**Background**

Converters of packaging film want easy-tear lines and breathing holes put into the film while it runs from roll to roll. We build such lines to order, each for one customer, about 20 a year. This one is a laser scoring line with four heads of 55 W, an unwind and a rewind. It is a premium machine: reliable running counts for more than the lowest price.

**Goals**

- Score and perforate film up to 850 mm wide at 300 m/min, with lines along and across the web.
- Score lines 0.5 mm wide, which the operator can widen to 0.8 mm without tools.
- Pattern within ±0.5 mm of the print mark.
- Each head can be shifted 80 mm across the web between jobs.
- Correct an edge that wanders by ±40 mm.
- Hold up to 250 N of web tension at the rewind.
- After a stop button is pressed, the web stands still within 2.5 s.
- Driven rollers can be taken out for regrinding and put back without being aligned again.

**Constraints**

- Rolls have 76 mm cores on air shafts with 25 mm square ends, and a hoist lowers them from above. Unwind: 460 mm diameter, 2,100 N. Rewind: 600 mm, 3,240 N. A shaft holder must not open while it turns.
- Room: 2.1 m wide, 4.4 m long, 2.5 m high. Mass without rolls: 2.2 t at most.
- Operators stand on the line's steps; allow 1,500 N.
- The customer provides 400 V three-phase with neutral at 32 A, air at 6 bar, a chiller, and an extractor that draws 500 m³/h at 2 kPa.
- The line stands in a controlled laser area. Its door switches must be able to stop the beams (IEC 60825-1).
- We are a plate and sheet metal shop with some machining. No moulds, dies or casting patterns may be made for this product. Two fitters with a crane assemble each line.

## Design

**What a line across a running web asks**

At 300 m/min the film moves 5 m/s. Four heads share 850 mm, so each draws a line of about 215 mm across the web while the film runs on.

Scanning mirrors that turn at 700°/s behind a 375 mm lens move the spot at 2 × 12.2 rad/s × 0.375 m = 9.2 m/s. The line takes 23 ms, and the film travels 117 mm in that time. That much film must lie flat under each lens.

The spot sets the mirror size. An ideal CO2 beam 14 mm wide focuses to 4 × 0.0106 × 375 / (π × 14) = 0.36 mm. A 10 mm beam gives 0.51 mm and misses the brief before any lens error, so I buy galvanometers for a 14 mm aperture. A galvanometer's 0.03 N m on roughly 8 × 10⁻⁷ kg m² of rotor and mirror reaches full speed in about 0.3 ms.

**Flat film without a table**

A table under the film would be cut by every perforation. A single roller would be cut as well, and even at 200 mm across its film slopes by 34° at the ends of those 117 mm.

Two 100 mm rollers, 180 mm apart, leave a free flat span with room for suction below. One belt drives both, so the film runs at their speed. Each is a steel tube with a 5 mm wall and welded journals. The web turns almost right round the front one; at 250 N that bends it by about 0.03 mm. An encoder on the front roller gives 314 / 2,500 = 0.13 mm a pulse, and a mark sensor reads the print just before it.

**One laser on each carriage**

Fixed lasers with travelling mirrors would need their beams aligned again at each lane change. So each source rides with its own scanner. It is 470 mm long and the heads stand 215 mm apart, so it cannot lie across the web. It stands upright behind the gantry and fires down onto a 45° mirror, which sends the beam forward to the scanner.

The field is 300 mm a head. The four together cover 3 × 215 + 300 = 945 mm.

Lanes change only between jobs, so a motor on each head earns nothing. The carriage runs on two size 20 rails, is clamped by two screws into a profile slot, and moves 100 mm between stops. Focus is a third rail with a self-locking Tr12 × 2 screw. Its handwheel stands at the front, 1.44 m above the near step. At the end of its ±25 mm the ideal spot has opened to 1.0 mm.

**A gantry that may sag a little**

Since focus forgives millimetres, a welded and machined bridge is not worth its cost. The gantry is mostly 40 × 80 aluminium profile, sawn, counterbored and bolted into its tapped cores. It stands on a 12 mm aluminium frame on top of the centre plates. Sideways vibration matters more than sag and has to be measured.

**Rolls that drop in from above**

Each shaft end drops into an open pocket in a chuck. As the chuck turns over, the roll hangs on whatever closes that pocket, so a steel ring with a tongue slides across it. The ring slides back only onto a pin in the side plate, with the pocket facing up. The pin then locks the spindle, so an open chuck cannot turn.

The load on each end of the rewind is half of 3,240 N plus half the shaft, about 1.7 kN. It acts 70 mm before the first of two 6206 bearings that stand 76 mm apart. From the roll alone that bearing carries 1.7 × 146 / 76 = 3.3 kN. The 30 mm spindle of 42CrMo4 sees 118 N m, or 45 MPa.

**Torque along the web**

- **Rewind:** 250 N × 0.3 m = 75 N m. A 5.5 kW motor with 35 N m and a 24:64 belt gives 89 N m after losses. The belt is 1,160 mm long, which keeps the motor 400.8 - 90 - 300 = 11 mm off a full roll; one of 1,120 mm would pull the motor into it.
- **Unwind:** I run it at 150 N, which is 35 N m on a full roll and 750 W of heat at full speed. A motor for the same torque at 1,000 rpm would be a 3.6 kW machine. A fan-cooled 50 N m powder brake with a 22:32 belt gives 73 N m.
- **Support rollers:** they may have to hold back the 100 N between the two tensions, or 5 N m. The 1 kW servo gives 9.3 N m.
- **Pull roller:** 250 N × 0.05 m = 12.5 N m when it draws the web alone. The 2 kW servo gives 18.6 N m. Two air cylinders press a rubber-covered roller on it with 1,260 N; at a guessed friction of 0.2 that grips 252 N, which leaves no margin. The film's friction on the pull roller has to be measured before release; if it is lower, the nip needs larger cylinders.

**Steering by moving the whole unwind**

A pivoting guide frame that shifts film 40 mm at a twist of 5° is 460 mm long between its rollers. It adds more rollers to thread, and uses up all the spare length that the brief allows. Instead the unwind stand slides ±50 mm on four short guide blocks, pushed by a 1,500 N ball-screw actuator. With a full roll it weighs about 550 kg; rolling friction of 1% is 54 N. The edge sensor stands still on the near step.

**Plates first, then bought stock**

Six side plates of 20 mm S235 carry everything along the web. They are laser-cut and drilled in jigs. Their edges take threads up to M10, with 5 mm of steel on each side. Together they weigh about 730 kg; at 30 mm they would add 365 kg and exceed the mass limit.

Covers are folded 2 mm DC01. Steps are welded from 10 mm plate. The outriggers are faced after welding, because the guide blocks need a true seat. Chucks, journals, lens mounts and mirror blocks are milled or turned. At 20 lines a year nothing repays a casting pattern. Lasers, galvanometers, lenses, motors, guides, bearings and switchgear are bought.

**Smoke, water and leads**

A hood just behind the scan field draws along the top of the web, and a trough below serves perforating. Each has a spigot through the left housing.

The panel with the drives sits in the left housing. Leads from the right centre housing cross in a trough behind the near step. Each head has its own control case on top of the gantry, which keeps its 48 V, 18 A lead short. The coolant manifold hangs outside the housings, so no water enters them.

**Building it and getting back in**

1. Set down the steps, bolt and dowel the right centre plate between them, put in the driven rollers, and close with the left plate.
2. Set the rollers parallel, then ream their bearings through the plates' holes. Each bearing gets one round dowel and one diamond pin. Two round dowels 93.6 mm apart could bind on refitting; the diamond pin allows 0.15 mm along that line.
3. Add troughs, tension rollers, nip, motors, panel and the centre covers, then the two stands with their covers.
4. Bolt on the gantry, build up the heads, and add cases, front panel and cameras.
5. Wire, prove the stop circuit, align the beams and thread film.

The right centre cover rolls off on castors. The left covers of the centre and the unwind, which cables pass through, stay on and have doors.

**Against the brief**

- **300 m/min:** met on cores with a wall of 5 mm, which measure 86 mm. The rewind reaches 3,000 × 24 / 64 = 1,125 rpm, enough from 85 mm; a thinner core starts slower. With 72 teeth on its pulley it would reach only 1,000 rpm, and full speed would need a roll of 96 mm.
- **850 mm web, four heads of 55 W:** met, 945 mm. Across the web the beam leaves 55 / 9.2 = 6 J per metre; whether that scores each film is to be tested.
- **Line width 0.5 to 0.8 mm:** 0.36 to 1.0 mm for an ideal beam; to be tested.
- **±0.5 mm to the mark:** to be tested.
- **Head shift 80 mm:** met, 100 mm. Two neighbours pushed together meet after 80 mm.
- **Edge ±40 mm:** met, ±50 mm.
- **250 N at the rewind:** met, 75 N m on a full roll against 89.
- **Stop in 2.5 s:** a full unwind roll counts as 107 kg at its rim. Braked with 316 N it stops in 107 × 5 / 316 = 1.7 s with slack film, and in 2.3 s with 80 N left in the web, which leaves 0.2 s for the relay and the brake to respond. A full rewind roll, 165 kg at its rim, needs 165 × 5 × 0.3 / 2.5 = 99 N m, against a peak of 133. To be tested.
- **Refitting driven rollers:** met by the pins, whose play lets a bearing's centre shift by about 0.02 mm. Idlers sit on screws in clearance holes and must be aligned again.
- **Rolls and shaft holders:** met. A 6206 has a static rating of 11 kN, against 3.3 kN. The spindle's 45 MPa, tripled for the notch at its shoulder, is 135 MPa, against a fatigue strength of about 300. A 460 mm roll clears the first idler by 9 mm, so a full 600 mm rewind roll cannot go back for a second pass.
- **Room:** met, 3.91 m long, or 4.01 m with a full rewind roll, and 2.22 m high. It is 1.84 m wide, or 1.91 m over the whole travel of the unwind stand.
- **Mass:** met by estimate, 1,950 kg.
- **1,500 N on a step:** met, about 50 MPa at a tread's free end, where S235 yields at 235.
- **Supply:** met, 12 kW, or about 22 A at a power factor of 0.8, and 25 A on the phase that feeds two of the four cases. Air at 6 bar suits the nip cylinders, which need 5 bar.
- **Chiller:** the sources give off 3.2 kW and are cooled in series, so the last runs warmest; to be tested. The customer still has to be asked whether his chiller takes that heat.
- **Extractor:** its full flow moves at 34 m/s in the 72 mm spigot, which is loud and takes 0.7 of the 2 kPa before any loss in holes, trough and hose. Those losses have to be worked out before release, and the spigot and its trough made wider if they exceed the rest; to be tested.
- **Laser area:** met. A socket takes the door switches into the enable line. The scoring zone itself is open, so the line depends on that area.
- **No special tooling, two fitters with a crane:** met.
- **Cost:** not costed.

With 850 mm film threaded, the operator stands beside the web and reaches in for the inner handwheels. On a running line that puts him over film at 5 m/s and beside open beams, so before release it needs guards round the scoring zone and over the web at both steps, locked until the beams are off and the web stands still. This need is missed. It has to be worked out how the guards open for threading and for the handwheels, how the near one clears the unwind stand's ±50 mm, which sheet stops a 55 W beam, and how the locks and a standstill signal join the safety relay. They make threading slower, and the hood's suction has to be tested with them in place. The model lacks these guards and their locks.

design.py (build123d, millimetres) builds the pieces and their assembly, and ends with product, the parts list, where each made piece names the folder of its shop programs. Part 1 of 5:

FILE: design.py
"""Argus SCM 55: four-head roll-to-roll laser scoring line. x runs across the web, y along it, z up."""
import math
from collections import defaultdict
from contextlib import contextmanager
from functools import cache, partial

from build123d import *


RIGHT, LEFT, AFT, FORE, UP, DOWN = (Vector(v) for v in ((1, 0, 0), (-1, 0, 0), (0, 1, 0), (0, -1, 0), (0, 0, 1), (0, 0, -1)))
SIDES = (1, -1)
HAND = {1: "Right", -1: "Left"}

# ---------------------------------------------------------------- Standard sizes
PITCH = {3: 0.5, 4: 0.7, 5: 0.8, 6: 1, 8: 1.25, 10: 1.5, 12: 1.75, 14: 2, 16: 2}
TAP_DRILL = {3: 2.5, 4: 3.3, 5: 4.2, 6: 5, 8: 6.8, 10: 8.5, 12: 10.2, 14: 12, 16: 14}
CLEAR = {3: 3.4, 4: 4.5, 5: 5.5, 6: 6.6, 8: 9, 10: 11, 12: 13.5, 14: 15.5}
CAP_HEAD = {3: (5.5, 2.5), 4: (7, 3), 5: (8.5, 4), 6: (10, 5), 8: (13, 6), 10: (16, 8), 12: (18, 10), 14: (21, 12)}  # head, key
BUTTON_HEAD = {3: (5.7, 1.65, 2), 4: (7.6, 2.2, 2.5), 5: (9.5, 2.75, 3), 6: (10.5, 3.3, 4), 8: (14, 4.4, 5)}  # head, height, key
SUNK_HEAD = 2.24  # ISO 10642, times the thread
NUTS = {5: ("ISO4032", 8, 4.7), 6: ("ISO4032", 10, 5.2), 8: ("ISO7040", 13, 9.2), 12: ("ISO7040", 18, 14.4), 14: ("ISO4032", 21, 12.8), 16: ("ISO4032", 24, 14.8)}  # standard, flats, height
CLINCH, CLINCH_SHANK = {3: (4.2, 6.3, 1.5), 4: (5.4, 7.9, 2), 5: (6.4, 8.7, 2)}, 0.9  # self-clinching nuts: hole, body, height
STUD_D, STUD_L, TAG_T = 5, 15, 0.8  # earth stud and ring terminal
DRILL_POINT = 0.3  # 118 degree point, times the drill
EDGE = 0.5  # lead-in chamfer
MODULE, SLOT_W, SLOT_LIP, SLOT_ROOM, SLOT_DEPTH, PROFILE_R = 40, 8.2, 4.3, 20, 12.2, 4  # 40 series profile, slot 8
PROFILE_SINK, PROFILE_GRIP = 14, 27.5  # counterbore that seats an M8 head on the core next to the joint
RAIL_W, RAIL_H, RAIL_PITCH, RAIL_GRIP = 20, 17.5, 60, 9  # HGR20 rail
BLOCK_L, BLOCK_W, BLOCK_H, BLOCK_THREAD = 77.5, 44, 30, 6  # HGH20CA block
BLOCK_SINK = 1  # countersunk heads lie this deep, so that stock screws reach 5 into a block
BLOCK_HOLES = [(a, b) for a in (-18, 18) for b in (-16, 16)]  # along and across the rail
LOW_RAIL_H, LOW_RAIL_GRIP, SHORT_BLOCK, SHORT_BLOCK_HOLES = 15.5, 7, (50, 42, 28), [(0, -16), (0, 16)]  # EGR20 rail, EGH20SA block
WASHER = (6.4, 12, 1.6)  # ISO 7089 M6
PANEL_THREAD, PANEL_HOLE = 22, 22.4  # IEC 60947-5-1 panel hole
GLAND_THREAD, GLAND_HOLE, GLAND_BORE = 40, 40.4, 34  # EN 62444
MAINS_THREAD, MAINS_HOLE = 25, 25.4
PANEL_PITCH = {PANEL_THREAD: 1, MAINS_THREAD: 1.5, GLAND_THREAD: 1.5}
KEY_W, KEY_H, KEY_L, KEY_SEAT = 8, 7, 28, 4  # DIN 6885 A for a 30 mm shaft

# ---------------------------------------------------------------- Host: housings, stands and steps
INSIDE, OUTSIDE = 600, 900
PLATE_T, SKIN_T, SKIN_R = 20, 2, 2
FACING, GRINDING = 1, 0.5  # what is milled or ground off a plate that carries a guide
LIFT = 10  # only the levelling feet touch the floor
HOUSING_L, HOUSING_H = 1370, 1000
COVER_PLAY, COVER_BLOCK = 1, (30, 20, 12)
COVER_TOP = HOUSING_H - COVER_PLAY  # the gantry stands on pads of the side plates, so the covers slide out from under it
STAND_LOW, STAND_HIGH = 600, 900
STEP_L, STEP_H, STEP_T, STEP_GAP = 574, 330, 10, 8
UNWIND_BACK = -STEP_L - 2 * STEP_GAP
UNWIND_NECK, UNWIND_FRONT = UNWIND_BACK - 355, UNWIND_BACK - 640
REWIND_FRONT = HOUSING_L + STEP_L + 2 * STEP_GAP
REWIND_NECK, REWIND_BACK = REWIND_FRONT + 385, REWIND_FRONT + 720
OUTLINE = {
    "centre": [(0, LIFT), (0, COVER_TOP), (HOUSING_L, COVER_TOP), (HOUSING_L, LIFT)],
    "unwind": [(UNWIND_FRONT, LIFT), (UNWIND_FRONT, STAND_LOW), (UNWIND_NECK, STAND_LOW), (UNWIND_NECK, STAND_HIGH), (UNWIND_BACK, STAND_HIGH), (UNWIND_BACK, LIFT)],
    "rewind": [(REWIND_FRONT, LIFT), (REWIND_FRONT, STAND_HIGH), (REWIND_NECK, STAND_HIGH), (REWIND_NECK, STAND_LOW), (REWIND_BACK, STAND_LOW), (REWIND_BACK, LIFT)],
}
WRAP_W = OUTSIDE - INSIDE - SKIN_T
WRAP_SCREWS = {"centre": (400, 650, 900), "unwind": (400, 600, 850), "rewind": (100, 300, 500)}  # heights on the rear faces
COVER_BLOCK_ZS = {"centre": (400, 940), "unwind": (120, 540), "rewind": (400, 840)}  # blocks that hold a cover's front
DOORS = {"centre": ((520, 760), [(385, 460), (985, 460)]), "unwind": ((286, 560), [(-768, 580)])}  # opening and places, in the two left covers that stay on
DOOR_LAP, DOOR_EARTH, WALL_EARTH = 24, 250, (685, 740)
DOOR_STUD, DOOR_STUD_RISE, DOOR_DROP = (5.4, 4.5, 8), 16, 9  # hole, neck and head of the studs that a door hangs on by its keyholes
DOOR_GRIP_DROP, DOOR_VENTS = 50, [(-130, 220), (130, 220)]
CASTOR_XS, CASTOR_H, COVER_GRIP = (740, 870), 22, (760, 410)  # the right housing's cover rolls off its belts
LUG_H, LUG_BOLTS, LUG_DOWEL, LUG_DOWEL_Z = 300, (190, 270), (8, 24), 230  # lugs that the steps are bolted and dowelled to
LUGS = {"centre": [(0, -1), (HOUSING_L, 1)], "unwind": [], "rewind": [(REWIND_FRONT, -1)]}
STEP_FRONTS = (UNWIND_BACK + STEP_GAP, HOUSING_L + STEP_GAP)
FEET = {"centre": (60, HOUSING_L - 60), "rewind": (REWIND_FRONT + 45, REWIND_BACK - 60)}
FOOT_BLOCK, FOOT_OUT, FOOT_Z = (60, 50, 40), 30, 30
FLOOR_WAY_X, MOTOR_WAY_X, FLOOR_WAY_Z, FLOOR_WAY_D = -760, -300, 150, 50  # cable ways through the risers
CROSS_WAY, CROSS_WAY_D, BUSH_WALL = (75, 150), 80, 4  # cable way between the housings
TRAY_W, TRAY_Z, TRAY_SCREWS = 140, 105, [(x, 200) for x in (-400, 0, 400)]
TOP_WAYS = [(-685, 425), (-685, 1020)]  # cable ways in the left housing's top
PORT_X, SWITCH, SWITCH_BODY = -860, (-770, 780), (50, 60)
MAINS_Z, PORTS = 400, {"data": 470, "air": 540, "interlock": 610}  # heights on the left housing's back
CABINET_FANS = [(-740, 450), (-740, 600)]  # filter fans in the left housing's back; the air leaves by the doors
CONTROLS = {  # a stop button at each work place: the y of the cover's face that looks aft, its height, and each button's x
    ("unwind", -1): (UNWIND_BACK, 850, {"Stop button": -780}),
    ("centre", -1): (HOUSING_L, 945, {"Stop button": -690, "Jog button": -770, "Reset button": -840}),
    ("rewind", -1): (REWIND_NECK, 800, {"Stop button": -780, "Jog button": -700}),
    ("rewind", 1): (REWIND_NECK, 800, {"Stop button": 780}),
}
CONTROL_WAY = (REWIND_FRONT + 80, FLOOR_WAY_Z)  # for the buttons' leads through the rewind plates

# ---------------------------------------------------------------- Edge guide
GUIDE_TRAVEL, GUIDE_X, GUIDE_YS, GUIDE_RAIL_L = 50, 754, (-1150, -680), 160
BASE_W, BASE_T, BASE_Z, BASE_Y, TONGUE_W = GUIDE_RAIL_L, PLATE_T - GRINDING, 20, (-1190, -620), 60
BASE_TOP = BASE_Z + BASE_T
BASE_FEET, BASE_FOOT_H = [(x, y) for x in (-55, 55) for y in (-1090, -740)], 58
ANCHOR_YS, ANCHOR_HOLE = (-1030, -800), 14  # for M12 floor anchors
TONGUE_BOLTS, TONGUE_Z, LEVELLING = (-16, 16), BASE_Z + BASE_T / 2, 5  # slots in the riser follow a base as it is levelled
POST_D, POST_H, POST_AT, OVERRUN = 20, 45, -60, 2  # end stop in a slot of the outrigger
OUTRIGGER_W, OUTRIGGER_T, OUTRIGGER_Y = 148, PLATE_T - FACING, (-1190, -640)
WALL_Y, WALL_H, WALL_BOLTS = UNWIND_BACK - 16, 325, (80, 180, 280)
ACTUATOR_Y, ACTUATOR_Z, ACTUATOR_L, ACTUATOR_EYE, PIN_D = -530, 120, 420, 20, 40

# ---------------------------------------------------------------- Rollers
# The web leaves the underside of the unwind roll, and runs over the lead-out idler, round the entry tension roller, past the mark sensor, over both
# support rollers, under the exit tension roller, over the backing roller, round the pressure roller into the nip, round the pull roller, and over the
# lead-in idler to the underside of the rewind roll. So it wraps both idlers at every size of roll.
# Each roller is ground on its own journals or bearings once it is joined, to 0.03 run-out, and balanced to G 6.3.
FACE_END = -50  # a roller's end, from the side plate's inner face
ROLLER_D, ROLLER_WALL, ROLLER_LIP, JOURNAL_D, JOURNAL_END = 100, 5, 5, 30, 68
IDLER_D, IDLER_WALL, IDLER_LIP, IDLER_SHAFT, RUBBER_T = 76, 5, 8, 25, 10
JOURNAL_PLUG, HUB_L, SPACER_WALL, RUBBER_WALL = 20, 30, 3, RUBBER_T - 0.05
JOURNAL_WAY, IDLE_END, STUB_PILOT, STUB_PILOT_L = 44, -2, 16, 6  # a roller swings out in the wide way once its bearings are unbolted
SUPPORTS = [(195, 940), (375, 940)]
PULL = (880, 620)
NIP = (PULL[0], PULL[1] + ROLLER_D / 2 + IDLER_D / 2 + RUBBER_T)
NIP_GUARD_T, NIP_GUARD_Z, NIP_GUARD_NOTCH = 15, (PULL[1], NIP[1] + 10), (45, 40)  # a plate with edges square to both rollers, under 6 from them at any lift
NIP_GUARD_Y, NIP_GUARD_SCREWS = PULL[0] + ROLLER_D / 2 + 2.5 + NIP_GUARD_T / 2, (676, 712)
CORE_D, CORE_WALL, STUB_SHOULDERS = 50, 10, (36, 31)  # the pressure roller's shaft: stiff enough to tilt its bearings by 2 minutes under the nip's load
TENSION = [(400, 760), (620, 700)]
LEAD_OUT, LEAD_IN, BACKING = (-628, 778), (REWIND_FRONT + 70, 520), (875, 1180)
UNWIND, REWIND = (-897, 845), (REWIND_BACK - 200, 450)
UNIT_BOLTS, UNIT_T, UNIT_HOLE = [(-58.5, 0), (58.5, 0)], 13, 16  # UCFL206 flange unit
UNIT_DOWELS, UNIT_DOWEL = [(-44, -16), (44, 16)], (6, 24)  # the unit is drilled and reamed through the plate's holes once its roller is set parallel
DIAMOND_SHANK, DIAMOND_HEAD = (UNIT_DOWEL[0] - 0.02, 18), (5.94, 12)  # the second hole takes a diamond pin, whose f7 shank is bonded into the plate
DIAMOND_LAND, DIAMOND_FLANK, DIAMOND_THREAD = 1, 30, (4, 6)  # its lands' width, its flanks' angle, and a thread for a puller
CELL_T, CELL_BOSS, CELL_BOLTS = 20, 40, [(-35, 0), (35, 0)]
NIP_LIFT, NIP_BLOCK_W, NIP_BLOCK_Y, NIP_BLOCK_L = 20, 40, (-20, 45), 70
SHIELD_W, SHIELD_Y, SHIELD_SCREWS = 72, (38, 78), [(-28, 58), (28, 58)]  # shuts the slot above a nip block
NIP_PLAY, NIP_RELIEF_Y = 1, (SHIELD_Y[0] - NIP_LIFT - 2, NIP_BLOCK_Y[1])  # a block's end play where it slides behind its shield
FLOAT_D, FLOAT_L, ROD_THREAD = 28, 36, 16  # floating joint between nip block and piston rod
ROD_END = NIP_BLOCK_Y[1] + FLOAT_L
CYLINDER_W, CYLINDER_Y, CYLINDER_BOLTS = 64, (109, 175), [(-24, 124), (24, 160)]
ENCODER_BOLT = (0, -58)
MARK_ARM, MARK_SLANT, ARM_D, ARM_L = (200, 836), -112, 20, 230  # place, and the slant that faces the mark sensor to the web
EDGE_ARM = (-540, 754)  # the edge sensor stands still, on a post of the near step, where the web leaves the shifting idler
SENSOR_POST_W, SENSOR_POST_H, SENSOR_POST_SCREWS = 40, EDGE_ARM[1] + 16 - STEP_H, (-10, 10)
SENSOR_LEAD, SENSOR_WAY_D, EDGE_WAY_X = 25, 14, INSIDE + 45
TROUGHS = {  # place, width, holes, their pitch, and the spigot that leads out through the left housing
    "Fume": ((285, 895), 50, 10, 80, 32),  # under the web, for perforating
    "Hood": ((506, 945), 80, 25, 40, 76),  # under the hood that draws 0.14 m3/s along the top of the web, 0.5 m/s at the scan line
}
FUME_WALL, FUME_PLAY, FUME_REACH = 3, 0.3, 520
HOOD_W, HOOD_EDGE, HOOD_TOP, HOOD_LAP = 1090, 435, 1011, 30  # it lies in the base frame's window, just behind the scan field
SPIGOT_WALL, SPIGOT_L = 2, OUTSIDE - INSIDE + 40
FILM_W, FILM_T, FILM_FRONT, FILM_BACK = 850, 0.3, 755, 860

# ---------------------------------------------------------------- Chucks, on the axis of a winding shaft and outward from the plate's inner face
# A ring slides over the pocket, and its tongue holds the shaft's square down. A screw in a slot ends its travel, and a ball plunger keeps it at both ends.
# It slides back only onto a pin in the side plate, when the pocket faces up; the pin then locks the spindle, so an open chuck cannot turn.
CORE_SHAFT_D, SQUARE, SQUARE_END, SQUARE_LEAD, NECK_END, CORE_END = 75, 25, -31, 4, -60, -64  # for 76 mm cores
CHUCK_D, CHUCK_NOSE, CHUCK_BACK, SPINDLE_END = 56, -54, -2, 164
POCKET_END, POCKET_R, POCKET_FLARE = SQUARE_END + 1, 5, 30  # the mouth opens by 5 a side above the square
RING_D, RING_L, RING_AT, RING_PARK = 80, 22, -52, 29
RING_ENDS = (RING_AT + RING_L / 2, RING_AT + RING_L / 2 + RING_PARK)
LATCH_W, LATCH_WAY, LATCH_PLAY, STOP_SLOT = 12, 13, 0.2, (8.2, 23.5)  # the tongue and its way; the stop slot's width and floor
INDEX_AT, INDEX_PIN, INDEX_END = (0, -34), (6, 45), RING_AT + RING_L + 2
BALL_D, DIMPLE_D = 4.5, 4.5
NOSE_R = (CHUCK_D - 0.1) / 2
BALL_AT = NOSE_R - DIMPLE_D / 2 + BALL_D / math.sqrt(2)
CHUCK_BLOCK, CHUCK_BLOCK_L, CHUCK_SINK = 84, 99, (14, 10)
CHUCK_BOLTS = [(a, b) for a in (-31, 31) for b in (-31, 31)]
CHUCK_BEARING, CHUCK_SPACER, CHUCK_PLAY = (30, 62, 16), 60, 0.2  # 6206
CLIP_AT, CLIP_T, CLIP_GROOVE = PLATE_T + 2 * CHUCK_BEARING[2] + CHUCK_SPACER, 1.5, 28.6  # DIN 471
CLIP_SLOT, POCKET_W = CLIP_T + 0.1, SQUARE + 0.2
SPINDLE_SEAT, SEAT_END = JOURNAL_D + 0.015, CLIP_AT + CLIP_SLOT + 2  # ground to m5
IDLER_BEARING = (25, 52, 15)  # 6205-2RS
CORE_AT, STUB_SEAT = FACE_END - HUB_L - 2, FACE_END - IDLER_BEARING[2] - 0.3

# ---------------------------------------------------------------- Belt drives
BELTS = {"5M": (5, 25, 0.57, 2.1), "8M": (8, 30, 0.69, 3.4)}  # pitch, width, pitch line over the tips, groove depth
BRACKET_T, BRACKET_R, BRACKET_FOOT = 6, 8, 52
ROLLER_PULLEY_AT, CHUCK_PULLEY_AT, PULLEY_FLANGE = 49, 143, 3.5
MOTORS = {  # frame, pilot, bolt circle, bolt, shaft, shaft length, body length, bracket height, bracket width, bracket length
    "Support": (86, 80, 100, 6, 16, 40, 150, 52, 172, 130),
    "Pull": (130, 110, 145, 8, 22, 55, 168, 60, 184, 150),
    "Rewind": (180, 114.3, 200, 12, 35, 80, 330, 94, 222, 180),
}
BELT_SLOT = 12  # a motor's or the brake's travel for tensioning
BRAKE_D, BRAKE_L, BRAKE_CIRCLE, BRAKE_PLATE_T, BRAKE_BOLTS = 230, 90, 120, 10, [(a, b) for a in (-97, 97) for b in (-97, 97)]
BRAKE_FAN, VENT, VENT_AT, VENT_PITCH, VENT_COUNT = (-700, 450), (160, 6), (-750, 720), 14, 12  # in the back of the left unwind cover


def towards(point, distance, angle):
    return point[0] + distance * math.cos(math.radians(angle)), point[1] + distance * math.sin(math.radians(angle))


def bolt_circle(d):
    return [towards((0, 0), d / 2, angle) for angle in range(45, 360, 90)]


SUPPORT_MOTOR, PULL_MOTOR = (170, 600), (PULL[0], PULL[1] - 322)
REWIND_SLANT, BRAKE_SLANT = 35, 12
REWIND_MOTOR, BRAKE = towards(REWIND, 400.8, 180 + REWIND_SLANT), towards(UNWIND, 411.8, 270 + BRAKE_SLANT)  # the motor stays 10.8 off a full roll

# ---------------------------------------------------------------- Control panel in the left housing
PANEL_Y, PANEL_Z, PANEL_RISE, PANEL_FOOT = (150, 1270), (90, 560), 18, 24
PANEL_BOLTS = [(y, z) for y in (200, 710, 1220) for z in (PANEL_Z[0] - 15, PANEL_Z[1] + 15)]
DIN_Z, DIN_L, DIN_SCREWS = 480, 1060, (200, 710, 1220)
RAIL_UNITS = {  # width, height, depth, places along y
    "Terminal block": (150, 55, 45, [270]), "Fuse block": (42, 90, 115, [370]), "Web controller": (105, 90, 60, [450]), "PLC": (140, 90, 75, [578]),
    "Signal splitter": (45, 90, 70, [675]), "Safety relay": (45, 100, 115, [725]), "Control supply": (60, 125, 115, [785]), "Branch breaker": (54, 85, 70, [850, 910, 970]),
    "Contactor": (45, 80, 90, [1025, 1075]), "Voltage relay": (23, 90, 90, [1120]), "Main breaker": (54, 85, 70, [1170]), "Link fuse": (36, 80, 65, [1218]),
}
PANEL_UNITS = {  # width, height, depth, places along y and z
    "Nip valve": (50, 110, 50, [(230, 270)]), "Servo drive": (85, 180, 165, [(400, 250), (540, 250)]),
    "Vector drive": (130, 230, 165, [(760, 250)]), "Braking resistor": (80, 230, 40, [(930, 250)]), "Buffer module": (64, 124, 120, [(1120, 250)]),
    "Network switch": (54, 130, 105, [(1220, 250)]),
}
UNIT_LUG = 10  # screws above and below a unit
PANEL_EARTH, PLATE_EARTH = (320, 390), (110, 420)

# ---------------------------------------------------------------- Gantry
FRAME_W, FRAME_L, FRAME_T, FRAME_WINDOW = 1310, 600, 12, (1100, 550)
FRAME_TOP = HOUSING_H + FRAME_T
FRAME_BOLTS = (30, 420, 560)
POST_X, POST_YS, POST_L = 610, (100, 335), 613
POST_TOP = FRAME_TOP + POST_L
SPAN = 2 * POST_X - MODULE
RUNG_ZS, RUNG_L = (1155, 1472), POST_YS[1] - POST_YS[0] - 2 * MODULE
BEAM_Y, BEAM_Z, BEAM_TOP = (-45, 375), POST_TOP + MODULE, POST_TOP + 2 * MODULE
CROSS_YS, BEAM_SCREW_YS = (80, 315), (120, 355)
CASE_RAIL_YS, UPPER_POST_L = (-25, 200), 120
CASE_RAIL_Z, CASE_RAIL_L = BEAM_TOP + UPPER_POST_L + MODULE / 2, 2 * POST_X + MODULE
BASE_RAIL_L, BASE_RAIL_SCREWS = 550, (40, 500)
GUARD_X, GUARD, GUARD_SCREW = 485, (10, 590, 25), 287
BRACE_REACH, BRACE_T, BRACE_HOLE, BRACE_GRIP = 130, 20, 116, 6
ANGLE_HOLE, ANGLE_T = 22, 5  # cast corner bracket
SLOT_BAR = (14, 6)
HEAD_RAIL_L, HEAD_RAIL_SCREWS = 1120, (-540, -420, -240, -180, 0, 180, 240, 420, 540)
FRONT_Y, FRONT_T, FRONT_FLANGE = POST_YS[0] - MODULE, 1.5, 32
SKIRT_Z, STRIP_Z, WINDOW_Z, WINDOW_PITCH, MULLION, PANE_T = 1252, 1385, (1465, 1612), 288, 20, 4
TAPE, PANE_LAP = (9, 1), 11  # elastic bond behind the windows
FRONT_SCREWS, SKIRT_SCREWS = (1420, 1590), (1280, 1357)
STIFFENER, STIFFENER_L, STIFFENER_ZS = (30, 3), 1100, (1390, 1305)  # angles behind the front panel and the skirt
MONITOR, MONITOR_Z, MONITOR_SCREWS = (40, 160, 55), 1315, (-92, 92)  # the coolant manifold, behind the left rear post: no water enters a housing

# ---------------------------------------------------------------- Inspection station
UPRIGHT_W, UPRIGHT_H, TOE_L, TOE_H, TOE_BOLTS = 60, 232, 50, 15, (-68, -46)
BAR_ARM, BAR_ARM_Z, BAR_ARM_SCREWS = (12, 320, 20), 1090, (-15, 15)
BAR_YS, BAR_SIZE = (655, 720, 785), (12, 58)
DECK_T, DECK_SCREWS = 8, (-16, 16)
DECK_W, DECK_LEG = 100, 50  # an angle, with its leg behind the roller
CAMERA, CAMERA_Y, CAMERA_SCREWS = (136, 136, 125), 843, (-40, 40)
CAMERA_WINDOW, CAMERA_WINDOW_Y = (124, 12), 815  # it looks aft and down at 45 degrees, square onto the web on the backing roller

# ---------------------------------------------------------------- Head carriage, from the head's middle on top of the guide blocks
HEAD_PITCH, HEAD_RANGE = 215, (-62, 38)  # from stop to stop; two heads that are pushed toward each other meet after 80
HEAD_XS = [(k - 1.5) * HEAD_PITCH for k in range(4)]
CARRIAGE_Z = BEAM_TOP + BLOCK_H
CARRIAGE_W, CARRIAGE_Y, CARRIAGE_T, CARRIAGE_WAY, CARRIAGE_WAY_D = 135, (FRONT_Y, 350), 12, (-40, 250), 30
CLAMP_X, CLAMP_TAB, CLAMP_T, CLAMP_SCREWS, CLAMP_FIX = (-49, -1), -80, 10, (-65, -25), (-37, -13)
CLAMP_RELIEF = (2.5, 27)
SLOT_Z = BEAM_Z + MODULE / 2 - CARRIAGE_Z
STOP_W, STOP_H = HEAD_PITCH - (CLAMP_X[1] - CLAMP_TAB) - (HEAD_RANGE[1] - HEAD_RANGE[0]), 34
STOP_X = CLAMP_X[1] + HEAD_RANGE[1] + STOP_W / 2
CORNER_W, CORNER_L, CORNER_H = 120, 60, 48
CORNER_SCREWS = [(x, CARRIAGE_T + z) for x in (-45, 45) for z in (12, 36)]
COLUMN_T, COLUMN_Z = 12, (-125, 175)
FOCUS, FOCUS_LEAD, FOCUS_X, FOCUS_RAIL_L, FOCUS_RAIL_Z = 25, 2, 28, 280, 20
NUT_Z, NUT_H, NUT_W, NUT_SCREWS, BUSH_H, BUSH_L, SPINDLE_D = 119, 30, 36, (-11, 11), 16, 28, 10
BUSH_ZS = [NUT_Z + s * (NUT_H / 2 + FOCUS + BUSH_H / 2) for s in (-1, 1)]
FOCUS_SHAFT_Z, GEARBOX_Z, GEARBOX_SCREW_Z, SHAFT_WAY = 36, (0, 50), 8, 11  # a bevel gearbox brings the focus drive forward, in reach of the near step
SHAFT_BEARING_Y, HANDWHEEL_Y, HANDWHEEL_D, HANDWHEEL_L = 120, 84, 40, 24
COLUMN_BACK = CARRIAGE_Y[1] + COLUMN_T

# ---------------------------------------------------------------- Optics, from where the beam leaves the optical plate
WORKING_DISTANCE, LENS_FACE, SCANNER_Z = 370, 36, (-24, 45)  # the f 375 lens is in focus on the web at the middle of the focus slide
OPTICS_Y, BEAM_HEIGHT = COLUMN_BACK + BLOCK_H, SUPPORTS[0][1] + ROLLER_D // 2 + WORKING_DISTANCE + LENS_FACE - SCANNER_Z[0]
OPTICS_DROP = CARRIAGE_Z - BEAM_HEIGHT
LASER_W, LASER_D, LASER_Z, LASER_SKIN, CAP_T = 130, 106, (1232 - BEAM_HEIGHT, 2000 - BEAM_HEIGHT), 1.5, 6
OPTICS_W, OPTICS_T = LASER_W - 2 * LASER_SKIN, 10
COVER_SCREWS, CAP_SCREWS = (-140, 530), (-40, 40)
SOURCE_W, SOURCE_Z, SOURCE_SCREWS = 92, (100, 570), [(-30, 130), (30, 130), (0, 520)]
SOURCE_GAP, SOURCE_HOLE, SOURCE_JACKS = 1, 8, [(-30, 143), (30, 143), (13, 520)]  # the source is set onto the beam's axis by three jack screws, and in wide holes
SOURCE_SOCKETS, SOURCE_SOCKET_Z = {"power": -38, "control": -22, "in": -6, "out": 10}, 550
BEAM_BACK = OPTICS_T + SOURCE_GAP + SOURCE_W / 2
SHUTTER_Z, SHUTTER_SCREWS = (78, 99), [(-16, 88), (16, 88)]
COMBINER_Z, COMBINER_SCREWS = (37, 77), [(-13, 57), (13, 57)]
MIRROR_BLOCK_W, MIRROR_BLOCK_Z, MIRROR_BLOCK_SCREWS, BEAM_BORE = 40, (-30, 36), [(-13, 26), (13, 26)], 12
MIRROR_D, MIRROR_T, HOLDER_D, HOLDER_T = 25, 3, 40, 7
HOLDER_SCREWS, HOLDER_JACKS = ([towards((0, 0), 16.5, a + turn) for a in (0, 120, 240)] for turn in (0, 25))  # three pairs that pull and push tilt the mirror, and lock it
HOLDER_GAP = 1.5
MIRROR_FACE = BEAM_BACK - HOLDER_GAP * math.sqrt(2)
SHUTTER_WAY, SHUTTER_WAY_D = (-48, -30), 10
DRIVER_Z, DRIVER_SCREWS, DRIVER_SOCKETS, DRIVER_SOCKET_Z = (-160, -50), [(-35, -140), (35, -140)], {"data": -45, "power": -27, "x": -9, "y": 9}, -88
TUBE_D, TUBE_L, TUBE_PILOTS, TUBE_PILOT_L = 76, 60, (24, 40), 3
TUBE_SCREWS = [(a, b) for a in (-28, 28) for b in (-14, 14)]
EXPANDER_D, EXPANDER_L, APERTURE = 30, 50, 16
SCANNER_X, SCANNER_Y, CHAMBER = (-37, 73), (-62, 50), (64, 39)
SCANNER_AT = -TUBE_L - SCANNER_Y[1]
MIRROR_GAP, GALVO_D, GALVO_L, GALVO_SEAT, GALVO_SWING = 23, 28, 60, 27, 11.5
SCAN_MIRROR_W, MIRROR_WAY = 25.4, 26  # a 14 mm beam still fits at 56.5 degrees
NOZZLE_AT, NOZZLE_L, NOZZLE_PORTS = (-27, -50), 48, (14, 26)  # blows clean air across the lens
LENS_THREAD, LENS_RING_D, LENS_RING_H, LENS_RING_T = 85, 98, 16, 6  # M85 x 1 scan lens mount
LENS_RELIEF = 2
LENS_RING_BORE, LENS_MOUTH = 67, 79  # they pass the beam to the corners of the field
LENS_RING_SCREWS = [towards((0, 0), 38, a) for a in (0, 120, 240)]
LANES = [x + MIRROR_GAP for x in HEAD_XS]
CAMERA_XS = (*LANES[:2], 247, 522)  # the left pair
CAMERA_SEATS = (*CAMERA_XS, *LANES[2:])  # the right pair is moved onto its lanes for narrow webs

# ---------------------------------------------------------------- Control cases, from the middle of the lower front edge
CASE_W, CASE_D, CASE_H, CASE_T, CASE_FLANGE = 250, 330, 355, 1.5, 22
CASE_XS, CASE_Y = [(k - 1.5) * 320 for k in range(4)], -145
STRAP_X, STRAP_W, STRAP_T = 105, 25, 3
CASE_Z = CASE_RAIL_Z + MODULE / 2 + STRAP_T
CASE_BACK = CASE_D - CASE_T - SKIN_T
BUTTON_Z, BUTTONS = 155, {"Stop button": -85, "Key switch": -30, "Start button": 30}
FAN, FAN_T, FAN_HOLE, FAN_Z, FAN_YS = 120, 25, 112, 94, (82, 248)
FAN_SCREWS = [(a, b) for a in (-52.5, 52.5) for b in (-52.5, 52.5)]
LOUVRE, LOUVRE_PITCH, LOUVRE_COUNT, LOUVRE_Z = (78, 12, 4), (92, 20), (3, 6), 192
GRIP, GRIP_XS = (28, 110), (-50, 50)
HOOD_SCREWS = [(s * (CASE_W / 2 - 14), z) for s in SIDES for z in (40, 320)]
LIP_SCREWS = [(-60, 14), (60, 14)]
CASE_WAYS, CASE_WAY_Z = (-75, -10), 165
TRAY_EARTH, HOOD_EARTH = (50, 110), (0, 300)
SUPPLIES = {"Laser supply": ((-100, -59), (45, 285), 115, (75, 255)), "Scanner supply": ((-40, -2), (160, 320), 98, (180, 300)),
            "Mains terminals": ((15, 45), (130, 240), 35, (145, 225))}
CARD, CARD_AT, CARD_SCREWS = (90, 70, 22), (-62, 265), (-30, 30)
BOARD, BOARD_AT, STANDOFF_D, STANDOFF_L = (100, 80, 1.6), (42, 265), 4.2, 10
BOARD_HOLES = [(a, b) for a in (-45, 45) for b in (-35, 35)]
BOARD_PLUGS = {"line in": (-26, -32), "line out": (3, -32), "fan 1": (23, -32), "fan 2": (33, -32), "shutter": (20.75, 19),
               "Stop button": (-28, 32), "Key switch": (-13, 32), "Start button": (0, 32), "card": (23.25, 32)}


# ================================================================ Features
def frame(origin, z_dir, x_dir=None):
    return Location(Plane(origin=origin, x_dir=x_dir, z_dir=z_dir))


def axle(side, at, turn=0, x=INSIDE):
    """On a side plate's inner face, at (y, z): z points outward and y up."""
    return frame((side * x, *at), RIGHT * side, AFT * side) * Rot(0, 0, turn)


def spots(place, points, z=0):
    return [(place * Pos(*p, z)).position for p in points]


def middle(pair):
    return (pair[0] + pair[1]) / 2


def span(pair):
    return abs(pair[1] - pair[0])


def between(a, b, mode=Mode.ADD):
    """In a sketch: the rectangle over the ranges a and b."""
    with Locations((middle(a), middle(b))):
        Rectangle(span(a), span(b), mode=mode)


def openings(points, d):
    """In a sketch: round openings."""
    with Locations(*points):
        Circle(d / 2, mode=Mode.SUBTRACT)


def box(x, y, z, mode=Mode.ADD):
    with Locations((middle(x), middle(y), middle(z))):
        Box(span(x), span(y), span(z), mode=mode)


def rod(d, length, at=(0, 0, 0), way=UP, mode=Mode.ADD):
    with Locations(frame(at, way)):
        Cylinder(d / 2, length, align=(Align.CENTER, Align.CENTER, Align.MIN), mode=mode)


def spun(contour):
    return Solid.revolve(Face(Wire.make_polygon([(r, 0, z) for r, z in contour])), 360, Axis.Z)


def note(p, **feature):
    """Keeps a feature's sizes with the piece, for its drawing and its programs."""
    vars(p).setdefault("features", []).append(feature)


def finished(p):
    part = p.part
    part.features = vars(p).get("features", [])
    return part


def hole(p, points, out, contour, **sizes):
    """Holes of this contour (radius, depth) into the face that looks toward out."""
    with Locations(*[frame(at, out) for at in points]):
        add(spun([(0, 0), *[(r, -z) for r, z in contour], *([(0, -contour[-1][1])] if contour[-1][0] else [])]), mode=Mode.SUBTRACT)
    for at in points:
        note(p, at=Vector(at), out=Vector(out), **sizes)


def drill(p, points, out, d, depth, blind=False):
    hole(p, points, out, [(d / 2, 0), (d / 2, depth)] + [(0, depth + DRILL_POINT * d)] * blind, kind="hole", d=d, depth=depth, blind=blind)


def ream(p, points, out, d, depth):
    hole(p, points, out, [(d / 2 + EDGE, 0), (d / 2, EDGE), (d / 2, depth)], kind="hole", d=d, depth=depth, blind=False, ream=True, sink=d + 2 * EDGE)


def dowel_hole(p, points, out, d, depth):
    """Blind, and reamed."""
    hole(p, points, out, [(d / 2 + EDGE, 0), (d / 2, EDGE), (d / 2, depth), (0, depth + DRILL_POINT * d)], kind="hole", d=d, depth=depth, blind=True, ream=True, sink=d + 2 * EDGE)


def tap(p, points, out, size, depth, blind=True):
    """A metric thread; a blind one is drilled three pitches deeper."""
    core, floor = TAP_DRILL[size], depth + 3 * PITCH[size] * blind
    below = [(core / 2, depth), (core / 2, floor), (0, floor + DRILL_POINT * core)] * blind
    hole(p, points, out, [(size / 2, 0), (size / 2, depth), *below], kind="hole", d=core, depth=floor, blind=blind, tap=size, thread=depth)


def tap_core(p, points, out, depth):
    """M8 in a profile's core, which is extruded at the tap drill's size."""
    hole(p, points, out, [(4, 0), (4, depth)], kind="hole", d=TAP_DRILL[8], depth=depth + 3 * PITCH[8], blind=True, tap=8, thread=depth)


def countersink(p, points, out, size, depth, below=0):
    d, head = CLEAR[size], SUNK_HEAD * size + 2 * below
    hole(p, points, out, [(head / 2, 0), (d / 2, (head - d) / 2), (d / 2, depth)], kind="hole", d=d, depth=depth, blind=False, sink=head)


def counterbore(p, points, out, size, depth, sink):
    d = CLEAR[size]
    hole(p, points, out, [(sink[0] / 2, 0), (sink[0] / 2, sink[1]), (d / 2, sink[1]), (d / 2, depth)], kind="hole", d=d, depth=depth, blind=False, counterbore=sink)


def seat(p, points, out, d, depth, fine=True):
    """A flat-bottomed bore; a fine one is H7 and has a lead-in."""
    hole(p, points, out, [(d / 2 + EDGE, 0), (d / 2, EDGE)] * fine + [(d / 2, 0)] * (not fine) + [(d / 2, depth)], kind="seat", d=d, depth=depth, fine=fine)


def stepped(steps, outward):
    """The contour of steps (diameter, from, to), with a chamfer on each edge that stands out."""
    contour = []
    for k, (d, z0, z1) in enumerate(steps):
        for z, way, other in ((z0, 1, steps[k - 1] if k else None), (z1, -1, steps[k + 1] if k + 1 < len(steps) else None)):
            proud = (d - other[0]) * outward if other else d
            contour += [(d / 2 - outward * EDGE, z), (d / 2, z + way * EDGE)][::way] if proud > 4 * EDGE else [(d / 2, z + way * EDGE * (proud > 0))]
    return contour


def turned(p, outside, bore=()):
    """Revolves the steps about z."""
    skin, inner = stepped(outside, 1), stepped(bore, -1)
    with BuildSketch(Plane.XZ, mode=Mode.PRIVATE) as section:
        Polygon(*skin, *(inner[::-1] or [(0, skin[-1][1]), (0, skin[0][1])]), align=None)
    revolve(section.sketch, Axis.Z)
    note(p, kind="turned", outside=skin, bore=inner)


def inset(path, by):
    """A square-cornered path, moved to its right."""
    ways = [(Vector(b) - Vector(a)).normalized() for a, b in zip(path, path[1:])]
    rights = [Vector(w.Y, -w.X) * by for w in ways]
    shifts = [rights[0], *(a + b for a, b in zip(rights, rights[1:])), rights[-1]]
    return [(x + s.X, y + s.Y) for (x, y), s in zip(path, shifts)]


def folded(p, plane, path, t, r, width):
    """Sheet of thickness t to the right of path, bent at inner radius r, and as wide as width along the plane's normal."""
    back = inset(path, t)
    with BuildSketch(mode=Mode.PRIVATE) as section:
        Polygon(*back, *path[::-1], align=None)
        for k in range(1, len(path) - 1):
            a, b, c = (Vector(q) for q in path[k - 1:k + 2])
            right_turn = (b - a).cross(c - b).Z < 0
            for corner, radius in ((back[k], r if right_turn else r + t), (path[k], r + t if right_turn else r))[::1 if right_turn else -1]:
                fillet(section.vertices().sort_by_distance(corner)[0], radius)
    extrude(plane * section.sketch, abs(width), plane.z_dir * math.copysign(1, width))
    note(p, kind="folded", plane=plane, path=path, t=t, r=r, width=width)


def hat(width, height, foot):
    return [(-width / 2 - foot, 0), (-width / 2, 0), (-width / 2, height), (width / 2, height), (width / 2, 0), (width / 2 + foot, 0)]


def cores(modules):
    return [(0, (k - (modules - 1) / 2) * MODULE) for k in range(modules)]


@cache
def profile(modules):
    """The 40 x 40 or 40 x 80 section."""
    half, lip, floor, web = MODULE / 2, MODULE / 2 - SLOT_LIP, MODULE / 2 - SLOT_DEPTH, 2.2
    flank = [(SLOT_W / 2, half), (SLOT_W / 2, lip), (SLOT_ROOM / 2, lip), (SLOT_ROOM / 2, SLOT_ROOM / 2 + web), (floor - web, floor)]
    slots = [Location(c, a) for c in cores(modules) for a in (90, 270)] + [Location(cores(modules)[-1], 0), Location(cores(modules)[0], 180)]
    with BuildSketch() as section:
        RectangleRounded(MODULE, modules * MODULE, PROFILE_R)
        with Locations(*slots):
            Polygon(*flank[::-1], *[(-x, y) for x, y in flank], align=None, mode=Mode.SUBTRACT)
        openings(cores(modules), TAP_DRILL[8])
        with GridLocations(MODULE - 10, modules * MODULE - 10, 2, 2):
            Circle(2.6, mode=Mode.SUBTRACT)
        if modules == 2:
            quarter = [(half - 2.5, half - SLOT_ROOM / 2 - 2.5), (SLOT_ROOM / 2 + 1, half - SLOT_ROOM / 2 - 2.5), (floor - 1.5, SLOT_DEPTH)]
            upper = quarter + [(-x, y) for x, y in quarter[::-1]]
            Polygon(*upper, *[(-x, -y) for x, y in upper], align=None, mode=Mode.SUBTRACT)
    return section.sketch


# ================================================================ Host
def plate_blank(station):
    """A side plate's outline inside its cover, with the lugs and pads that reach through the cover."""
    path = OUTLINE[station]
    top, back = max(z for _, z in path), path[-1][0]  # the cover lies on these two edges, and has play at the others
    corners = [(tight[0] if y == back else free[0], tight[1] if z == top else free[1]) for (y, z), tight, free in zip(path, inset(path, SKIN_T), inset(path, SKIN_T + COVER_PLAY))]
    with BuildSketch(mode=Mode.PRIVATE) as blank:
        Polygon(*corners[::-1], align=None)
        fillet(blank.vertices().filter_by(lambda v: v.Y > LIFT + 1), SKIN_R + 1)
        for y, way in LUGS[station]:
            between((y - way * PLATE_T, y + way * STEP_GAP), (LIFT, LUG_H))
        for pad in top_pads() if station == "centre" else ():
            between(pad, (HOUSING_H - PLATE_T, HOUSING_H))
    return blank.sketch


def top_pads():
    return (12, FRAME_L - 12), (BACKING[0] - UPRIGHT_W / 2 - TOE_L, BACKING[0] + UPRIGHT_W / 2)


def on_plate(side, at, pattern, turn=0, z=PLATE_T):
    return spots(axle(side, at, turn, x=0), pattern, z)


def cover_blocks(station):
    return [(OUTLINE[station][0][0] + SKIN_T + COVER_BLOCK[0] / 2, z) for z in COVER_BLOCK_ZS[station]]


def mark_lead():
    return towards(MARK_ARM, SENSOR_LEAD, 90 + MARK_SLANT)


def spigot_holes(play):
    for place, *_, d in TROUGHS.values():
        openings([place], d + play)


def chuck_holes(p, side, place):
    tap(p, on_plate(side, place, CHUCK_BOLTS), RIGHT * side, 8, 13)
    ream(p, on_plate(side, place, [INDEX_AT], z=0), LEFT * side, INDEX_PIN[0], PLATE_T)


def plate_edges(p, station, side):
    x = side * PLATE_T / 2
    countersink(p, [(0, *at) for at in cover_blocks(station)], LEFT * side, 6, PLATE_T)
    for y, way in LUGS[station]:
        tap(p, [(x, y + way * STEP_GAP, z) for z in LUG_BOLTS], AFT * way, 10, 24)
        dowel_hole(p, [(x, y + way * STEP_GAP, LUG_DOWEL_Z)], AFT * way, LUG_DOWEL[0], LUG_DOWEL[1] - STEP_T + 3)
    tap(p, [(x, OUTLINE[station][-1][0] - SKIN_T, z) for z in WRAP_SCREWS[station]], AFT, 5, 12)


def bracket_bolts(motor):
    *_, width, length = MOTORS[motor]
    return [(a * (width / 2 + BRACKET_FOOT - 18), b * (length / 2 - 28)) for a in SIDES for b in SIDES]


def make_centre_plate(side):
    out = RIGHT * side
    with BuildPart() as p:
        with BuildSketch(Plane.YZ):
            add(plate_blank("centre"))
            openings([*SUPPORTS, PULL] if side > 0 else SUPPORTS[:1], JOURNAL_WAY)
            openings(TENSION, CELL_BOSS + 4)
            openings([CROSS_WAY], CROSS_WAY_D)
            between((NIP[0] - NIP_BLOCK_W / 2 - 0.3, NIP[0] + NIP_BLOCK_W / 2 + 0.3), (NIP[1] + NIP_BLOCK_Y[0] - 3, NIP[1] + NIP_BLOCK_Y[1] + NIP_LIFT + 3), Mode.SUBTRACT)
            if side < 0:
                spigot_holes(0.4)
        extrude(amount=PLATE_T, dir=out)
        plate_edges(p, "centre", side)
        tap(p, [(side * PLATE_T / 2, y, HOUSING_H) for y in (*FRAME_BOLTS, *(BACKING[0] + d for d in TOE_BOLTS))], UP, 8, 20)
        drill(p, [q for at in (*SUPPORTS, PULL) for q in on_plate(side, at, UNIT_BOLTS)], out, CLEAR[14], PLATE_T)
        ream(p, [q for at in (*SUPPORTS, PULL) for q in on_plate(side, at, UNIT_DOWELS)], out, UNIT_DOWEL[0], PLATE_T)
        tap(p, [(0, y, z - width / 2 - ANGLE_HOLE) for (y, z), width, *_ in TROUGHS.values()], -out, 6, 13)
        tap(p, on_plate(side, NIP, SHIELD_SCREWS, z=0), -out, 5, 12)
        drill(p, [(side * PLATE_T, NIP_GUARD_Y, z) for z in NIP_GUARD_SCREWS], out, CLEAR[6], PLATE_T)
        tap(p, [q for at in TENSION for q in on_plate(side, at, CELL_BOLTS)] + on_plate(side, NIP, CYLINDER_BOLTS), out, 6, 13)
        if side > 0:
            tap(p, on_plate(side, SUPPORT_MOTOR, bracket_bolts("Support")) + on_plate(side, PULL_MOTOR, bracket_bolts("Pull")), out, 8, PLATE_T, blind=False)
            drill(p, [(PLATE_T, *MARK_ARM)], out, CLEAR[8], PLATE_T)
            drill(p, [(PLATE_T, *mark_lead())], out, SENSOR_WAY_D, PLATE_T)
        else:
            tap(p, [(-PLATE_T, *at) for at in PANEL_BOLTS] + on_plate(side, SUPPORTS[0], [ENCODER_BOLT]), out, 6, 13)
            tap(p, [(-PLATE_T, *PLATE_EARTH)], out, STUD_D, 12)
    return finished(p)


def make_unwind_plate(side):
    out = RIGHT * side
    with BuildPart() as p:
        with BuildSketch(Plane.YZ):
            add(plate_blank("unwind"))
            openings([UNWIND], CHUCK_BEARING[1] - 10)
        extrude(amount=PLATE_T, dir=out)
        plate_edges(p, "unwind", side)
        chuck_holes(p, side, UNWIND)
        drill(p, [(side * PLATE_T, *LEAD_OUT)], out, CLEAR[10], PLATE_T)
        drill(p, [(side * PLATE_T, WALL_Y, z) for z in WALL_BOLTS], out, CLEAR[8], PLATE_T)
        if side < 0:
            tap(p, on_plate(side, BRAKE, BRAKE_BOLTS), out, 8, 13)
    return finished(p)


def make_rewind_plate(side):
    out = RIGHT * side
    with BuildPart() as p:
        with BuildSketch(Plane.YZ):
            add(plate_blank("rewind"))
            openings([REWIND], CHUCK_BEARING[1] - 10)
            if side < 0:
                with Locations(REWIND_MOTOR):
                    RectangleRounded(MOTORS["Rewind"][0] + 20, MOTORS["Rewind"][0] + 6, 10, rotation=REWIND_SLANT, mode=Mode.SUBTRACT)
        extrude(amount=PLATE_T, dir=out)
        plate_edges(p, "rewind", side)
        chuck_holes(p, side, REWIND)
        drill(p, [(side * PLATE_T, *CONTROL_WAY)], out, SENSOR_WAY_D, PLATE_T)
        drill(p, [(side * PLATE_T, *LEAD_IN)], out, CLEAR[10], PLATE_T)
        if side < 0:
            tap(p, on_plate(side, REWIND_MOTOR, bracket_bolts("Rewind"), 90 - REWIND_SLANT), out, 8, PLATE_T, blind=False)
    return finished(p)


def wrap_ways(station):
    """The cable glands of a left cover: place and the way that they face."""
    x = FLOOR_WAY_X + INSIDE
    return {"centre": [((x, 0, FLOOR_WAY_Z), FORE), ((x, HOUSING_L, FLOOR_WAY_Z), AFT), *[((a + INSIDE, b, COVER_TOP), UP) for a, b in TOP_WAYS]],
            "unwind": [((x, UNWIND_BACK, FLOOR_WAY_Z), AFT)], "rewind": []}[station]

def controls(station, side):
    """The buttons in a cover, with their places."""
    y, z, buttons = CONTROLS.get((station, side), (0, 0, {}))
    return [(name, (x, y, z)) for name, x in buttons.items()]


def fan_holes():
    Circle(FAN_HOLE / 2)
    with Locations(*FAN_SCREWS):
        Circle(CLEAR[4] / 2)


def make_wrap(station, side):
    """The strip that forms a cover's front, top and back."""
    back, notch = OUTLINE[station][-1][0], (0, side * (PLATE_T + 1))
    hem = BASE_TOP + 4 if station == "unwind" else LIFT  # the unwind cover passes over its slide base
    with BuildPart() as p:
        folded(p, Plane.YZ, [*OUTLINE[station][:-1], (back, hem)], SKIN_T, SKIN_R, side * WRAP_W)
        for y, _ in LUGS[station]:
            box(notch, (y - 5, y + 5), (0, LUG_H + 1), Mode.SUBTRACT)
        for y0, y1 in top_pads() if station == "centre" else ():
            box(notch, (y0 - 1, y1 + 1), (HOUSING_H - 5, HOUSING_H), Mode.SUBTRACT)
        for z in WRAP_SCREWS[station]:
            rod(CLEAR[5], SKIN_T, (side * PLATE_T / 2, back, z), FORE, Mode.SUBTRACT)
        for at, out in wrap_ways(station) if side < 0 else ():
            rod(GLAND_HOLE, SKIN_T, at, -out, Mode.SUBTRACT)
        if station == "centre" and side < 0:
            for x, z in [SWITCH, *((PORT_X, z) for z in PORTS.values())]:
                rod(PANEL_HOLE, SKIN_T, (x + INSIDE, back, z), FORE, Mode.SUBTRACT)
            rod(MAINS_HOLE, SKIN_T, (PORT_X + INSIDE, back, MAINS_Z), FORE, Mode.SUBTRACT)
            with BuildSketch(Plane.XZ.offset(-back)):
                with Locations(*[(x + INSIDE, z) for x, z in CABINET_FANS]):
                    fan_holes()
            extrude(amount=SKIN_T, mode=Mode.SUBTRACT)
        if station == "centre" and side > 0:
            with BuildSketch(Plane.XZ.offset(-back)):
                with Locations((COVER_GRIP[0] - INSIDE, COVER_GRIP[1])):
                    RectangleRounded(*GRIP, 4)
            extrude(amount=SKIN_T, mode=Mode.SUBTRACT)
        for _, (x, y, z) in controls(station, side):
            rod(PANEL_HOLE, SKIN_T, (x - side * INSIDE, y, z), FORE, Mode.SUBTRACT)
        if station == "unwind" and side < 0:
            with BuildSketch(Plane.XZ.offset(-back)):
                with Locations((BRAKE_FAN[0] + INSIDE, BRAKE_FAN[1])):
                    fan_holes()
                with Locations((VENT_AT[0] + INSIDE, VENT_AT[1])), GridLocations(0, VENT_PITCH, 1, VENT_COUNT):
                    SlotOverall(*VENT)
            extrude(amount=SKIN_T, mode=Mode.SUBTRACT)
    return finished(p)


def door_screws(station, at=(0, 0)):
    w, h = DOORS[station][0]
    return [(at[0] + a * (w + DOOR_LAP) / 2, at[1] + b * (h + DOOR_LAP) / 2) for a in SIDES for b in (-1, 0, 1)]


def door_studs(station, at=(0, 0)):
    w, h = DOORS[station][0]
    return [(at[0] + a * w / 4, at[1] + h / 2 + DOOR_STUD_RISE) for a in SIDES]


def door_grip(station):
    return DOORS[station][0][1] / 2 - DOOR_GRIP_DROP


def make_wall(station, doors=False):
    with BuildPart() as p:
        with BuildSketch(Plane.YZ) as outline:
            Polygon(*OUTLINE[station][::-1], align=None)
            necks = [(UNWIND_NECK, STAND_LOW), (REWIND_NECK, STAND_LOW)]
            inner = outline.vertices().filter_by(lambda v: (round(v.X), round(v.Y)) in necks)
            fillet(outline.vertices().filter_by(lambda v: v.Y > LIFT + 1) - inner, SKIN_R + SKIN_T)
            if inner:
                fillet(outline.vertices().filter_by(lambda v: (round(v.X), round(v.Y)) in necks), SKIN_R)
            if doors:
                with Locations(*DOORS[station][1]):
                    RectangleRounded(*DOORS[station][0], 10, mode=Mode.SUBTRACT)
            if doors and station == "centre":
                spigot_holes(2)
        extrude(amount=SKIN_T, dir=RIGHT)
        if doors:
            drill(p, [(0, *screw) for at in DOORS[station][1] for screw in door_screws(station, at)], LEFT, CLINCH[5][0], SKIN_T)
            drill(p, [(0, *stud) for at in DOORS[station][1] for stud in door_studs(station, at)], LEFT, DOOR_STUD[0], SKIN_T)
        if doors and station == "centre":
            drill(p, [(0, *WALL_EARTH)], LEFT, STUD_D, SKIN_T)
    return finished(p)


def make_door(station):
    """With its screws out it still hangs on two studs, and is lifted off by its grip."""
    _, neck, head = DOOR_STUD
    with BuildPart() as p:
        with BuildSketch(Plane.YZ):
            RectangleRounded(*(size + 2 * DOOR_LAP for size in DOORS[station][0]), 8)
            openings(door_screws(station), CLEAR[5] + 1)
            openings([(y, z - DOOR_DROP) for y, z in door_studs(station)], head + 1)
            with Locations(*[(y, z - DOOR_DROP / 2) for y, z in door_studs(station)]):
                SlotOverall(DOOR_DROP + neck, neck + 0.5, rotation=90, mode=Mode.SUBTRACT)
            with Locations((0, door_grip(station))):
                RectangleRounded(*GRIP[::-1], 4, mode=Mode.SUBTRACT)
            if station == "centre":
                with Locations(*DOOR_VENTS), GridLocations(0, VENT_PITCH, 1, VENT_COUNT):
                    SlotOverall(*VENT, mode=Mode.SUBTRACT)
        extrude(amount=SKIN_T, dir=RIGHT)
        if station == "centre":
            drill(p, [(0, 0, DOOR_EARTH)], LEFT, STUD_D, SKIN_T)
    return finished(p)


def make_cover_block():
    """It is screwed to the plate while it is tacked into its cover."""
    with BuildPart() as p:
        with BuildSketch():
            Rectangle(*COVER_BLOCK[:2])
        extrude(amount=COVER_BLOCK[2])
        tap(p, [(0, 0, 0)], DOWN, 6, COVER_BLOCK[2], blind=False)
    return finished(p)


def make_step_tread():
    """On the near step its holes take the sensor post and the edge sensor's lead."""
    y = EDGE_ARM[0] - STEP_FRONTS[0]
    with BuildPart() as p:
        with BuildSketch():
            between((-OUTSIDE, OUTSIDE), (0, STEP_L))
        extrude(amount=STEP_T)
        drill(p, [(INSIDE + PLATE_T / 2, y + b, STEP_T) for b in SENSOR_POST_SCREWS], UP, CLEAR[8], STEP_T)
        drill(p, [(EDGE_WAY_X, y, STEP_T)], UP, SENSOR_WAY_D, STEP_T)
    return finished(p)


def make_sensor_post():
    with BuildPart() as p:
        with BuildSketch():
            Rectangle(PLATE_T, SENSOR_POST_W)
        extrude(amount=SENSOR_POST_H)
        drill(p, [(PLATE_T / 2, 0, EDGE_ARM[1] - STEP_H)], RIGHT, CLEAR[8], PLATE_T)
        tap(p, [(0, y, 0) for y in SENSOR_POST_SCREWS], DOWN, 8, 22)
    return finished(p)


def make_step_riser():
    with BuildPart() as p:
        with BuildSketch(Plane.XZ):
            between((-OUTSIDE, OUTSIDE), (LIFT, STEP_H - STEP_T))
            openings([(s * (INSIDE + PLATE_T / 2), z) for s in SIDES for z in LUG_BOLTS], CLEAR[10] + 1)
            openings([(x, FLOOR_WAY_Z) for x in (FLOOR_WAY_X, MOTOR_WAY_X)], FLOOR_WAY_D)
        extrude(amount=STEP_T, dir=AFT)
        ream(p, [(s * (INSIDE + PLATE_T / 2), STEP_T, LUG_DOWEL_Z) for s in SIDES], AFT, LUG_DOWEL[0], STEP_T)
        tap(p, [(x, STEP_T, z) for x, z in TRAY_SCREWS], AFT, 5, STEP_T, blind=False)
    return finished(p)


def make_front_riser():
    with BuildPart() as p:
        with BuildSketch(Plane.XZ):
            between((-OUTSIDE, OUTSIDE), (LIFT, STEP_H - STEP_T))
            with Locations((0, ACTUATOR_Z), (FLOOR_WAY_X, FLOOR_WAY_Z)):
                SlotCenterToCenter(2 * GUIDE_TRAVEL, FLOOR_WAY_D, mode=Mode.SUBTRACT)
            with Locations(*[(s * GUIDE_X + x, TONGUE_Z) for s in SIDES for x in TONGUE_BOLTS]):
                SlotCenterToCenter(2 * LEVELLING, CLEAR[8] + 1, rotation=90, mode=Mode.SUBTRACT)
        extrude(amount=STEP_T, dir=AFT)
    return finished(p)


def make_slide_base():
    """A sole plate, ground for its rails: it is levelled on four feet and anchored, and then bolted to the step."""
    with BuildPart() as p:
        with BuildSketch():
            between((-BASE_W / 2, BASE_W / 2), BASE_Y)
            between((-TONGUE_W / 2, TONGUE_W / 2), (BASE_Y[1], STEP_FRONTS[0]))
        extrude(amount=BASE_T)
        tap(p, [(s * RAIL_PITCH, y, BASE_T) for s in SIDES for y in GUIDE_YS], UP, 5, BASE_T, blind=False)
        tap(p, [(x, y, BASE_T) for x, y in BASE_FEET], UP, 16, BASE_T, blind=False)
        drill(p, [(0, y, BASE_T) for y in ANCHOR_YS], UP, ANCHOR_HOLE, BASE_T)
        drill(p, [(s * POST_AT, middle(OUTRIGGER_Y), BASE_T) for s in SIDES], UP, CLEAR[10], BASE_T)
        tap(p, [(x, STEP_FRONTS[0], BASE_T / 2) for x in TONGUE_BOLTS], AFT, 8, 18)
    return finished(p)


def make_outrigger():
    """Its underside is faced for the guide blocks once it is welded to its plate."""
    guide = GUIDE_X - INSIDE - PLATE_T
    with BuildPart() as p:
        with BuildSketch():
            between((0, OUTRIGGER_W), (-span(OUTRIGGER_Y) / 2, span(OUTRIGGER_Y) / 2))
            with Locations((guide + POST_AT, 0)):
                SlotCenterToCenter(2 * (GUIDE_TRAVEL + OVERRUN), POST_D + 2, mode=Mode.SUBTRACT)
        extrude(amount=OUTRIGGER_T)
        drill(p, [(guide + a, y - middle(OUTRIGGER_Y) + b, OUTRIGGER_T) for y in GUIDE_YS for a, b in SHORT_BLOCK_HOLES], UP, CLEAR[5], OUTRIGGER_T)
    return finished(p)


def make_cross_wall():
    with BuildPart() as p:
        with BuildSketch(Plane.XZ):
            between((-INSIDE, INSIDE), (LIFT, WALL_H))
        extrude(amount=PLATE_T / 2, both=True)
        for side in SIDES:
            tap(p, [(side * INSIDE, 0, z) for z in WALL_BOLTS], RIGHT * side, 8, 22)
    return finished(p)


def make_pin(d, length, size, depth):
    """A length of round bar, tapped in one end."""
    with BuildPart() as p:
        with BuildSketch():
            Circle(d / 2)
        extrude(amount=length)
        tap(p, [(0, 0, length)], UP, size, depth)
    return finished(p)


make_push_pin = partial(make_pin, PIN_D, ACTUATOR_Y - ACTUATOR_EYE / 2 - WALL_Y - PLATE_T / 2, 10, 22)
make_anchor_pin = partial(make_pin, PIN_D, ACTUATOR_Y - ACTUATOR_EYE / 2 - STEP_FRONTS[0] - STEP_T, 10, 22)
make_sensor_arm = partial(make_pin, ARM_D, ARM_L, 8, 22)
make_stop_post = partial(make_pin, POST_D, POST_H, 10, 20)
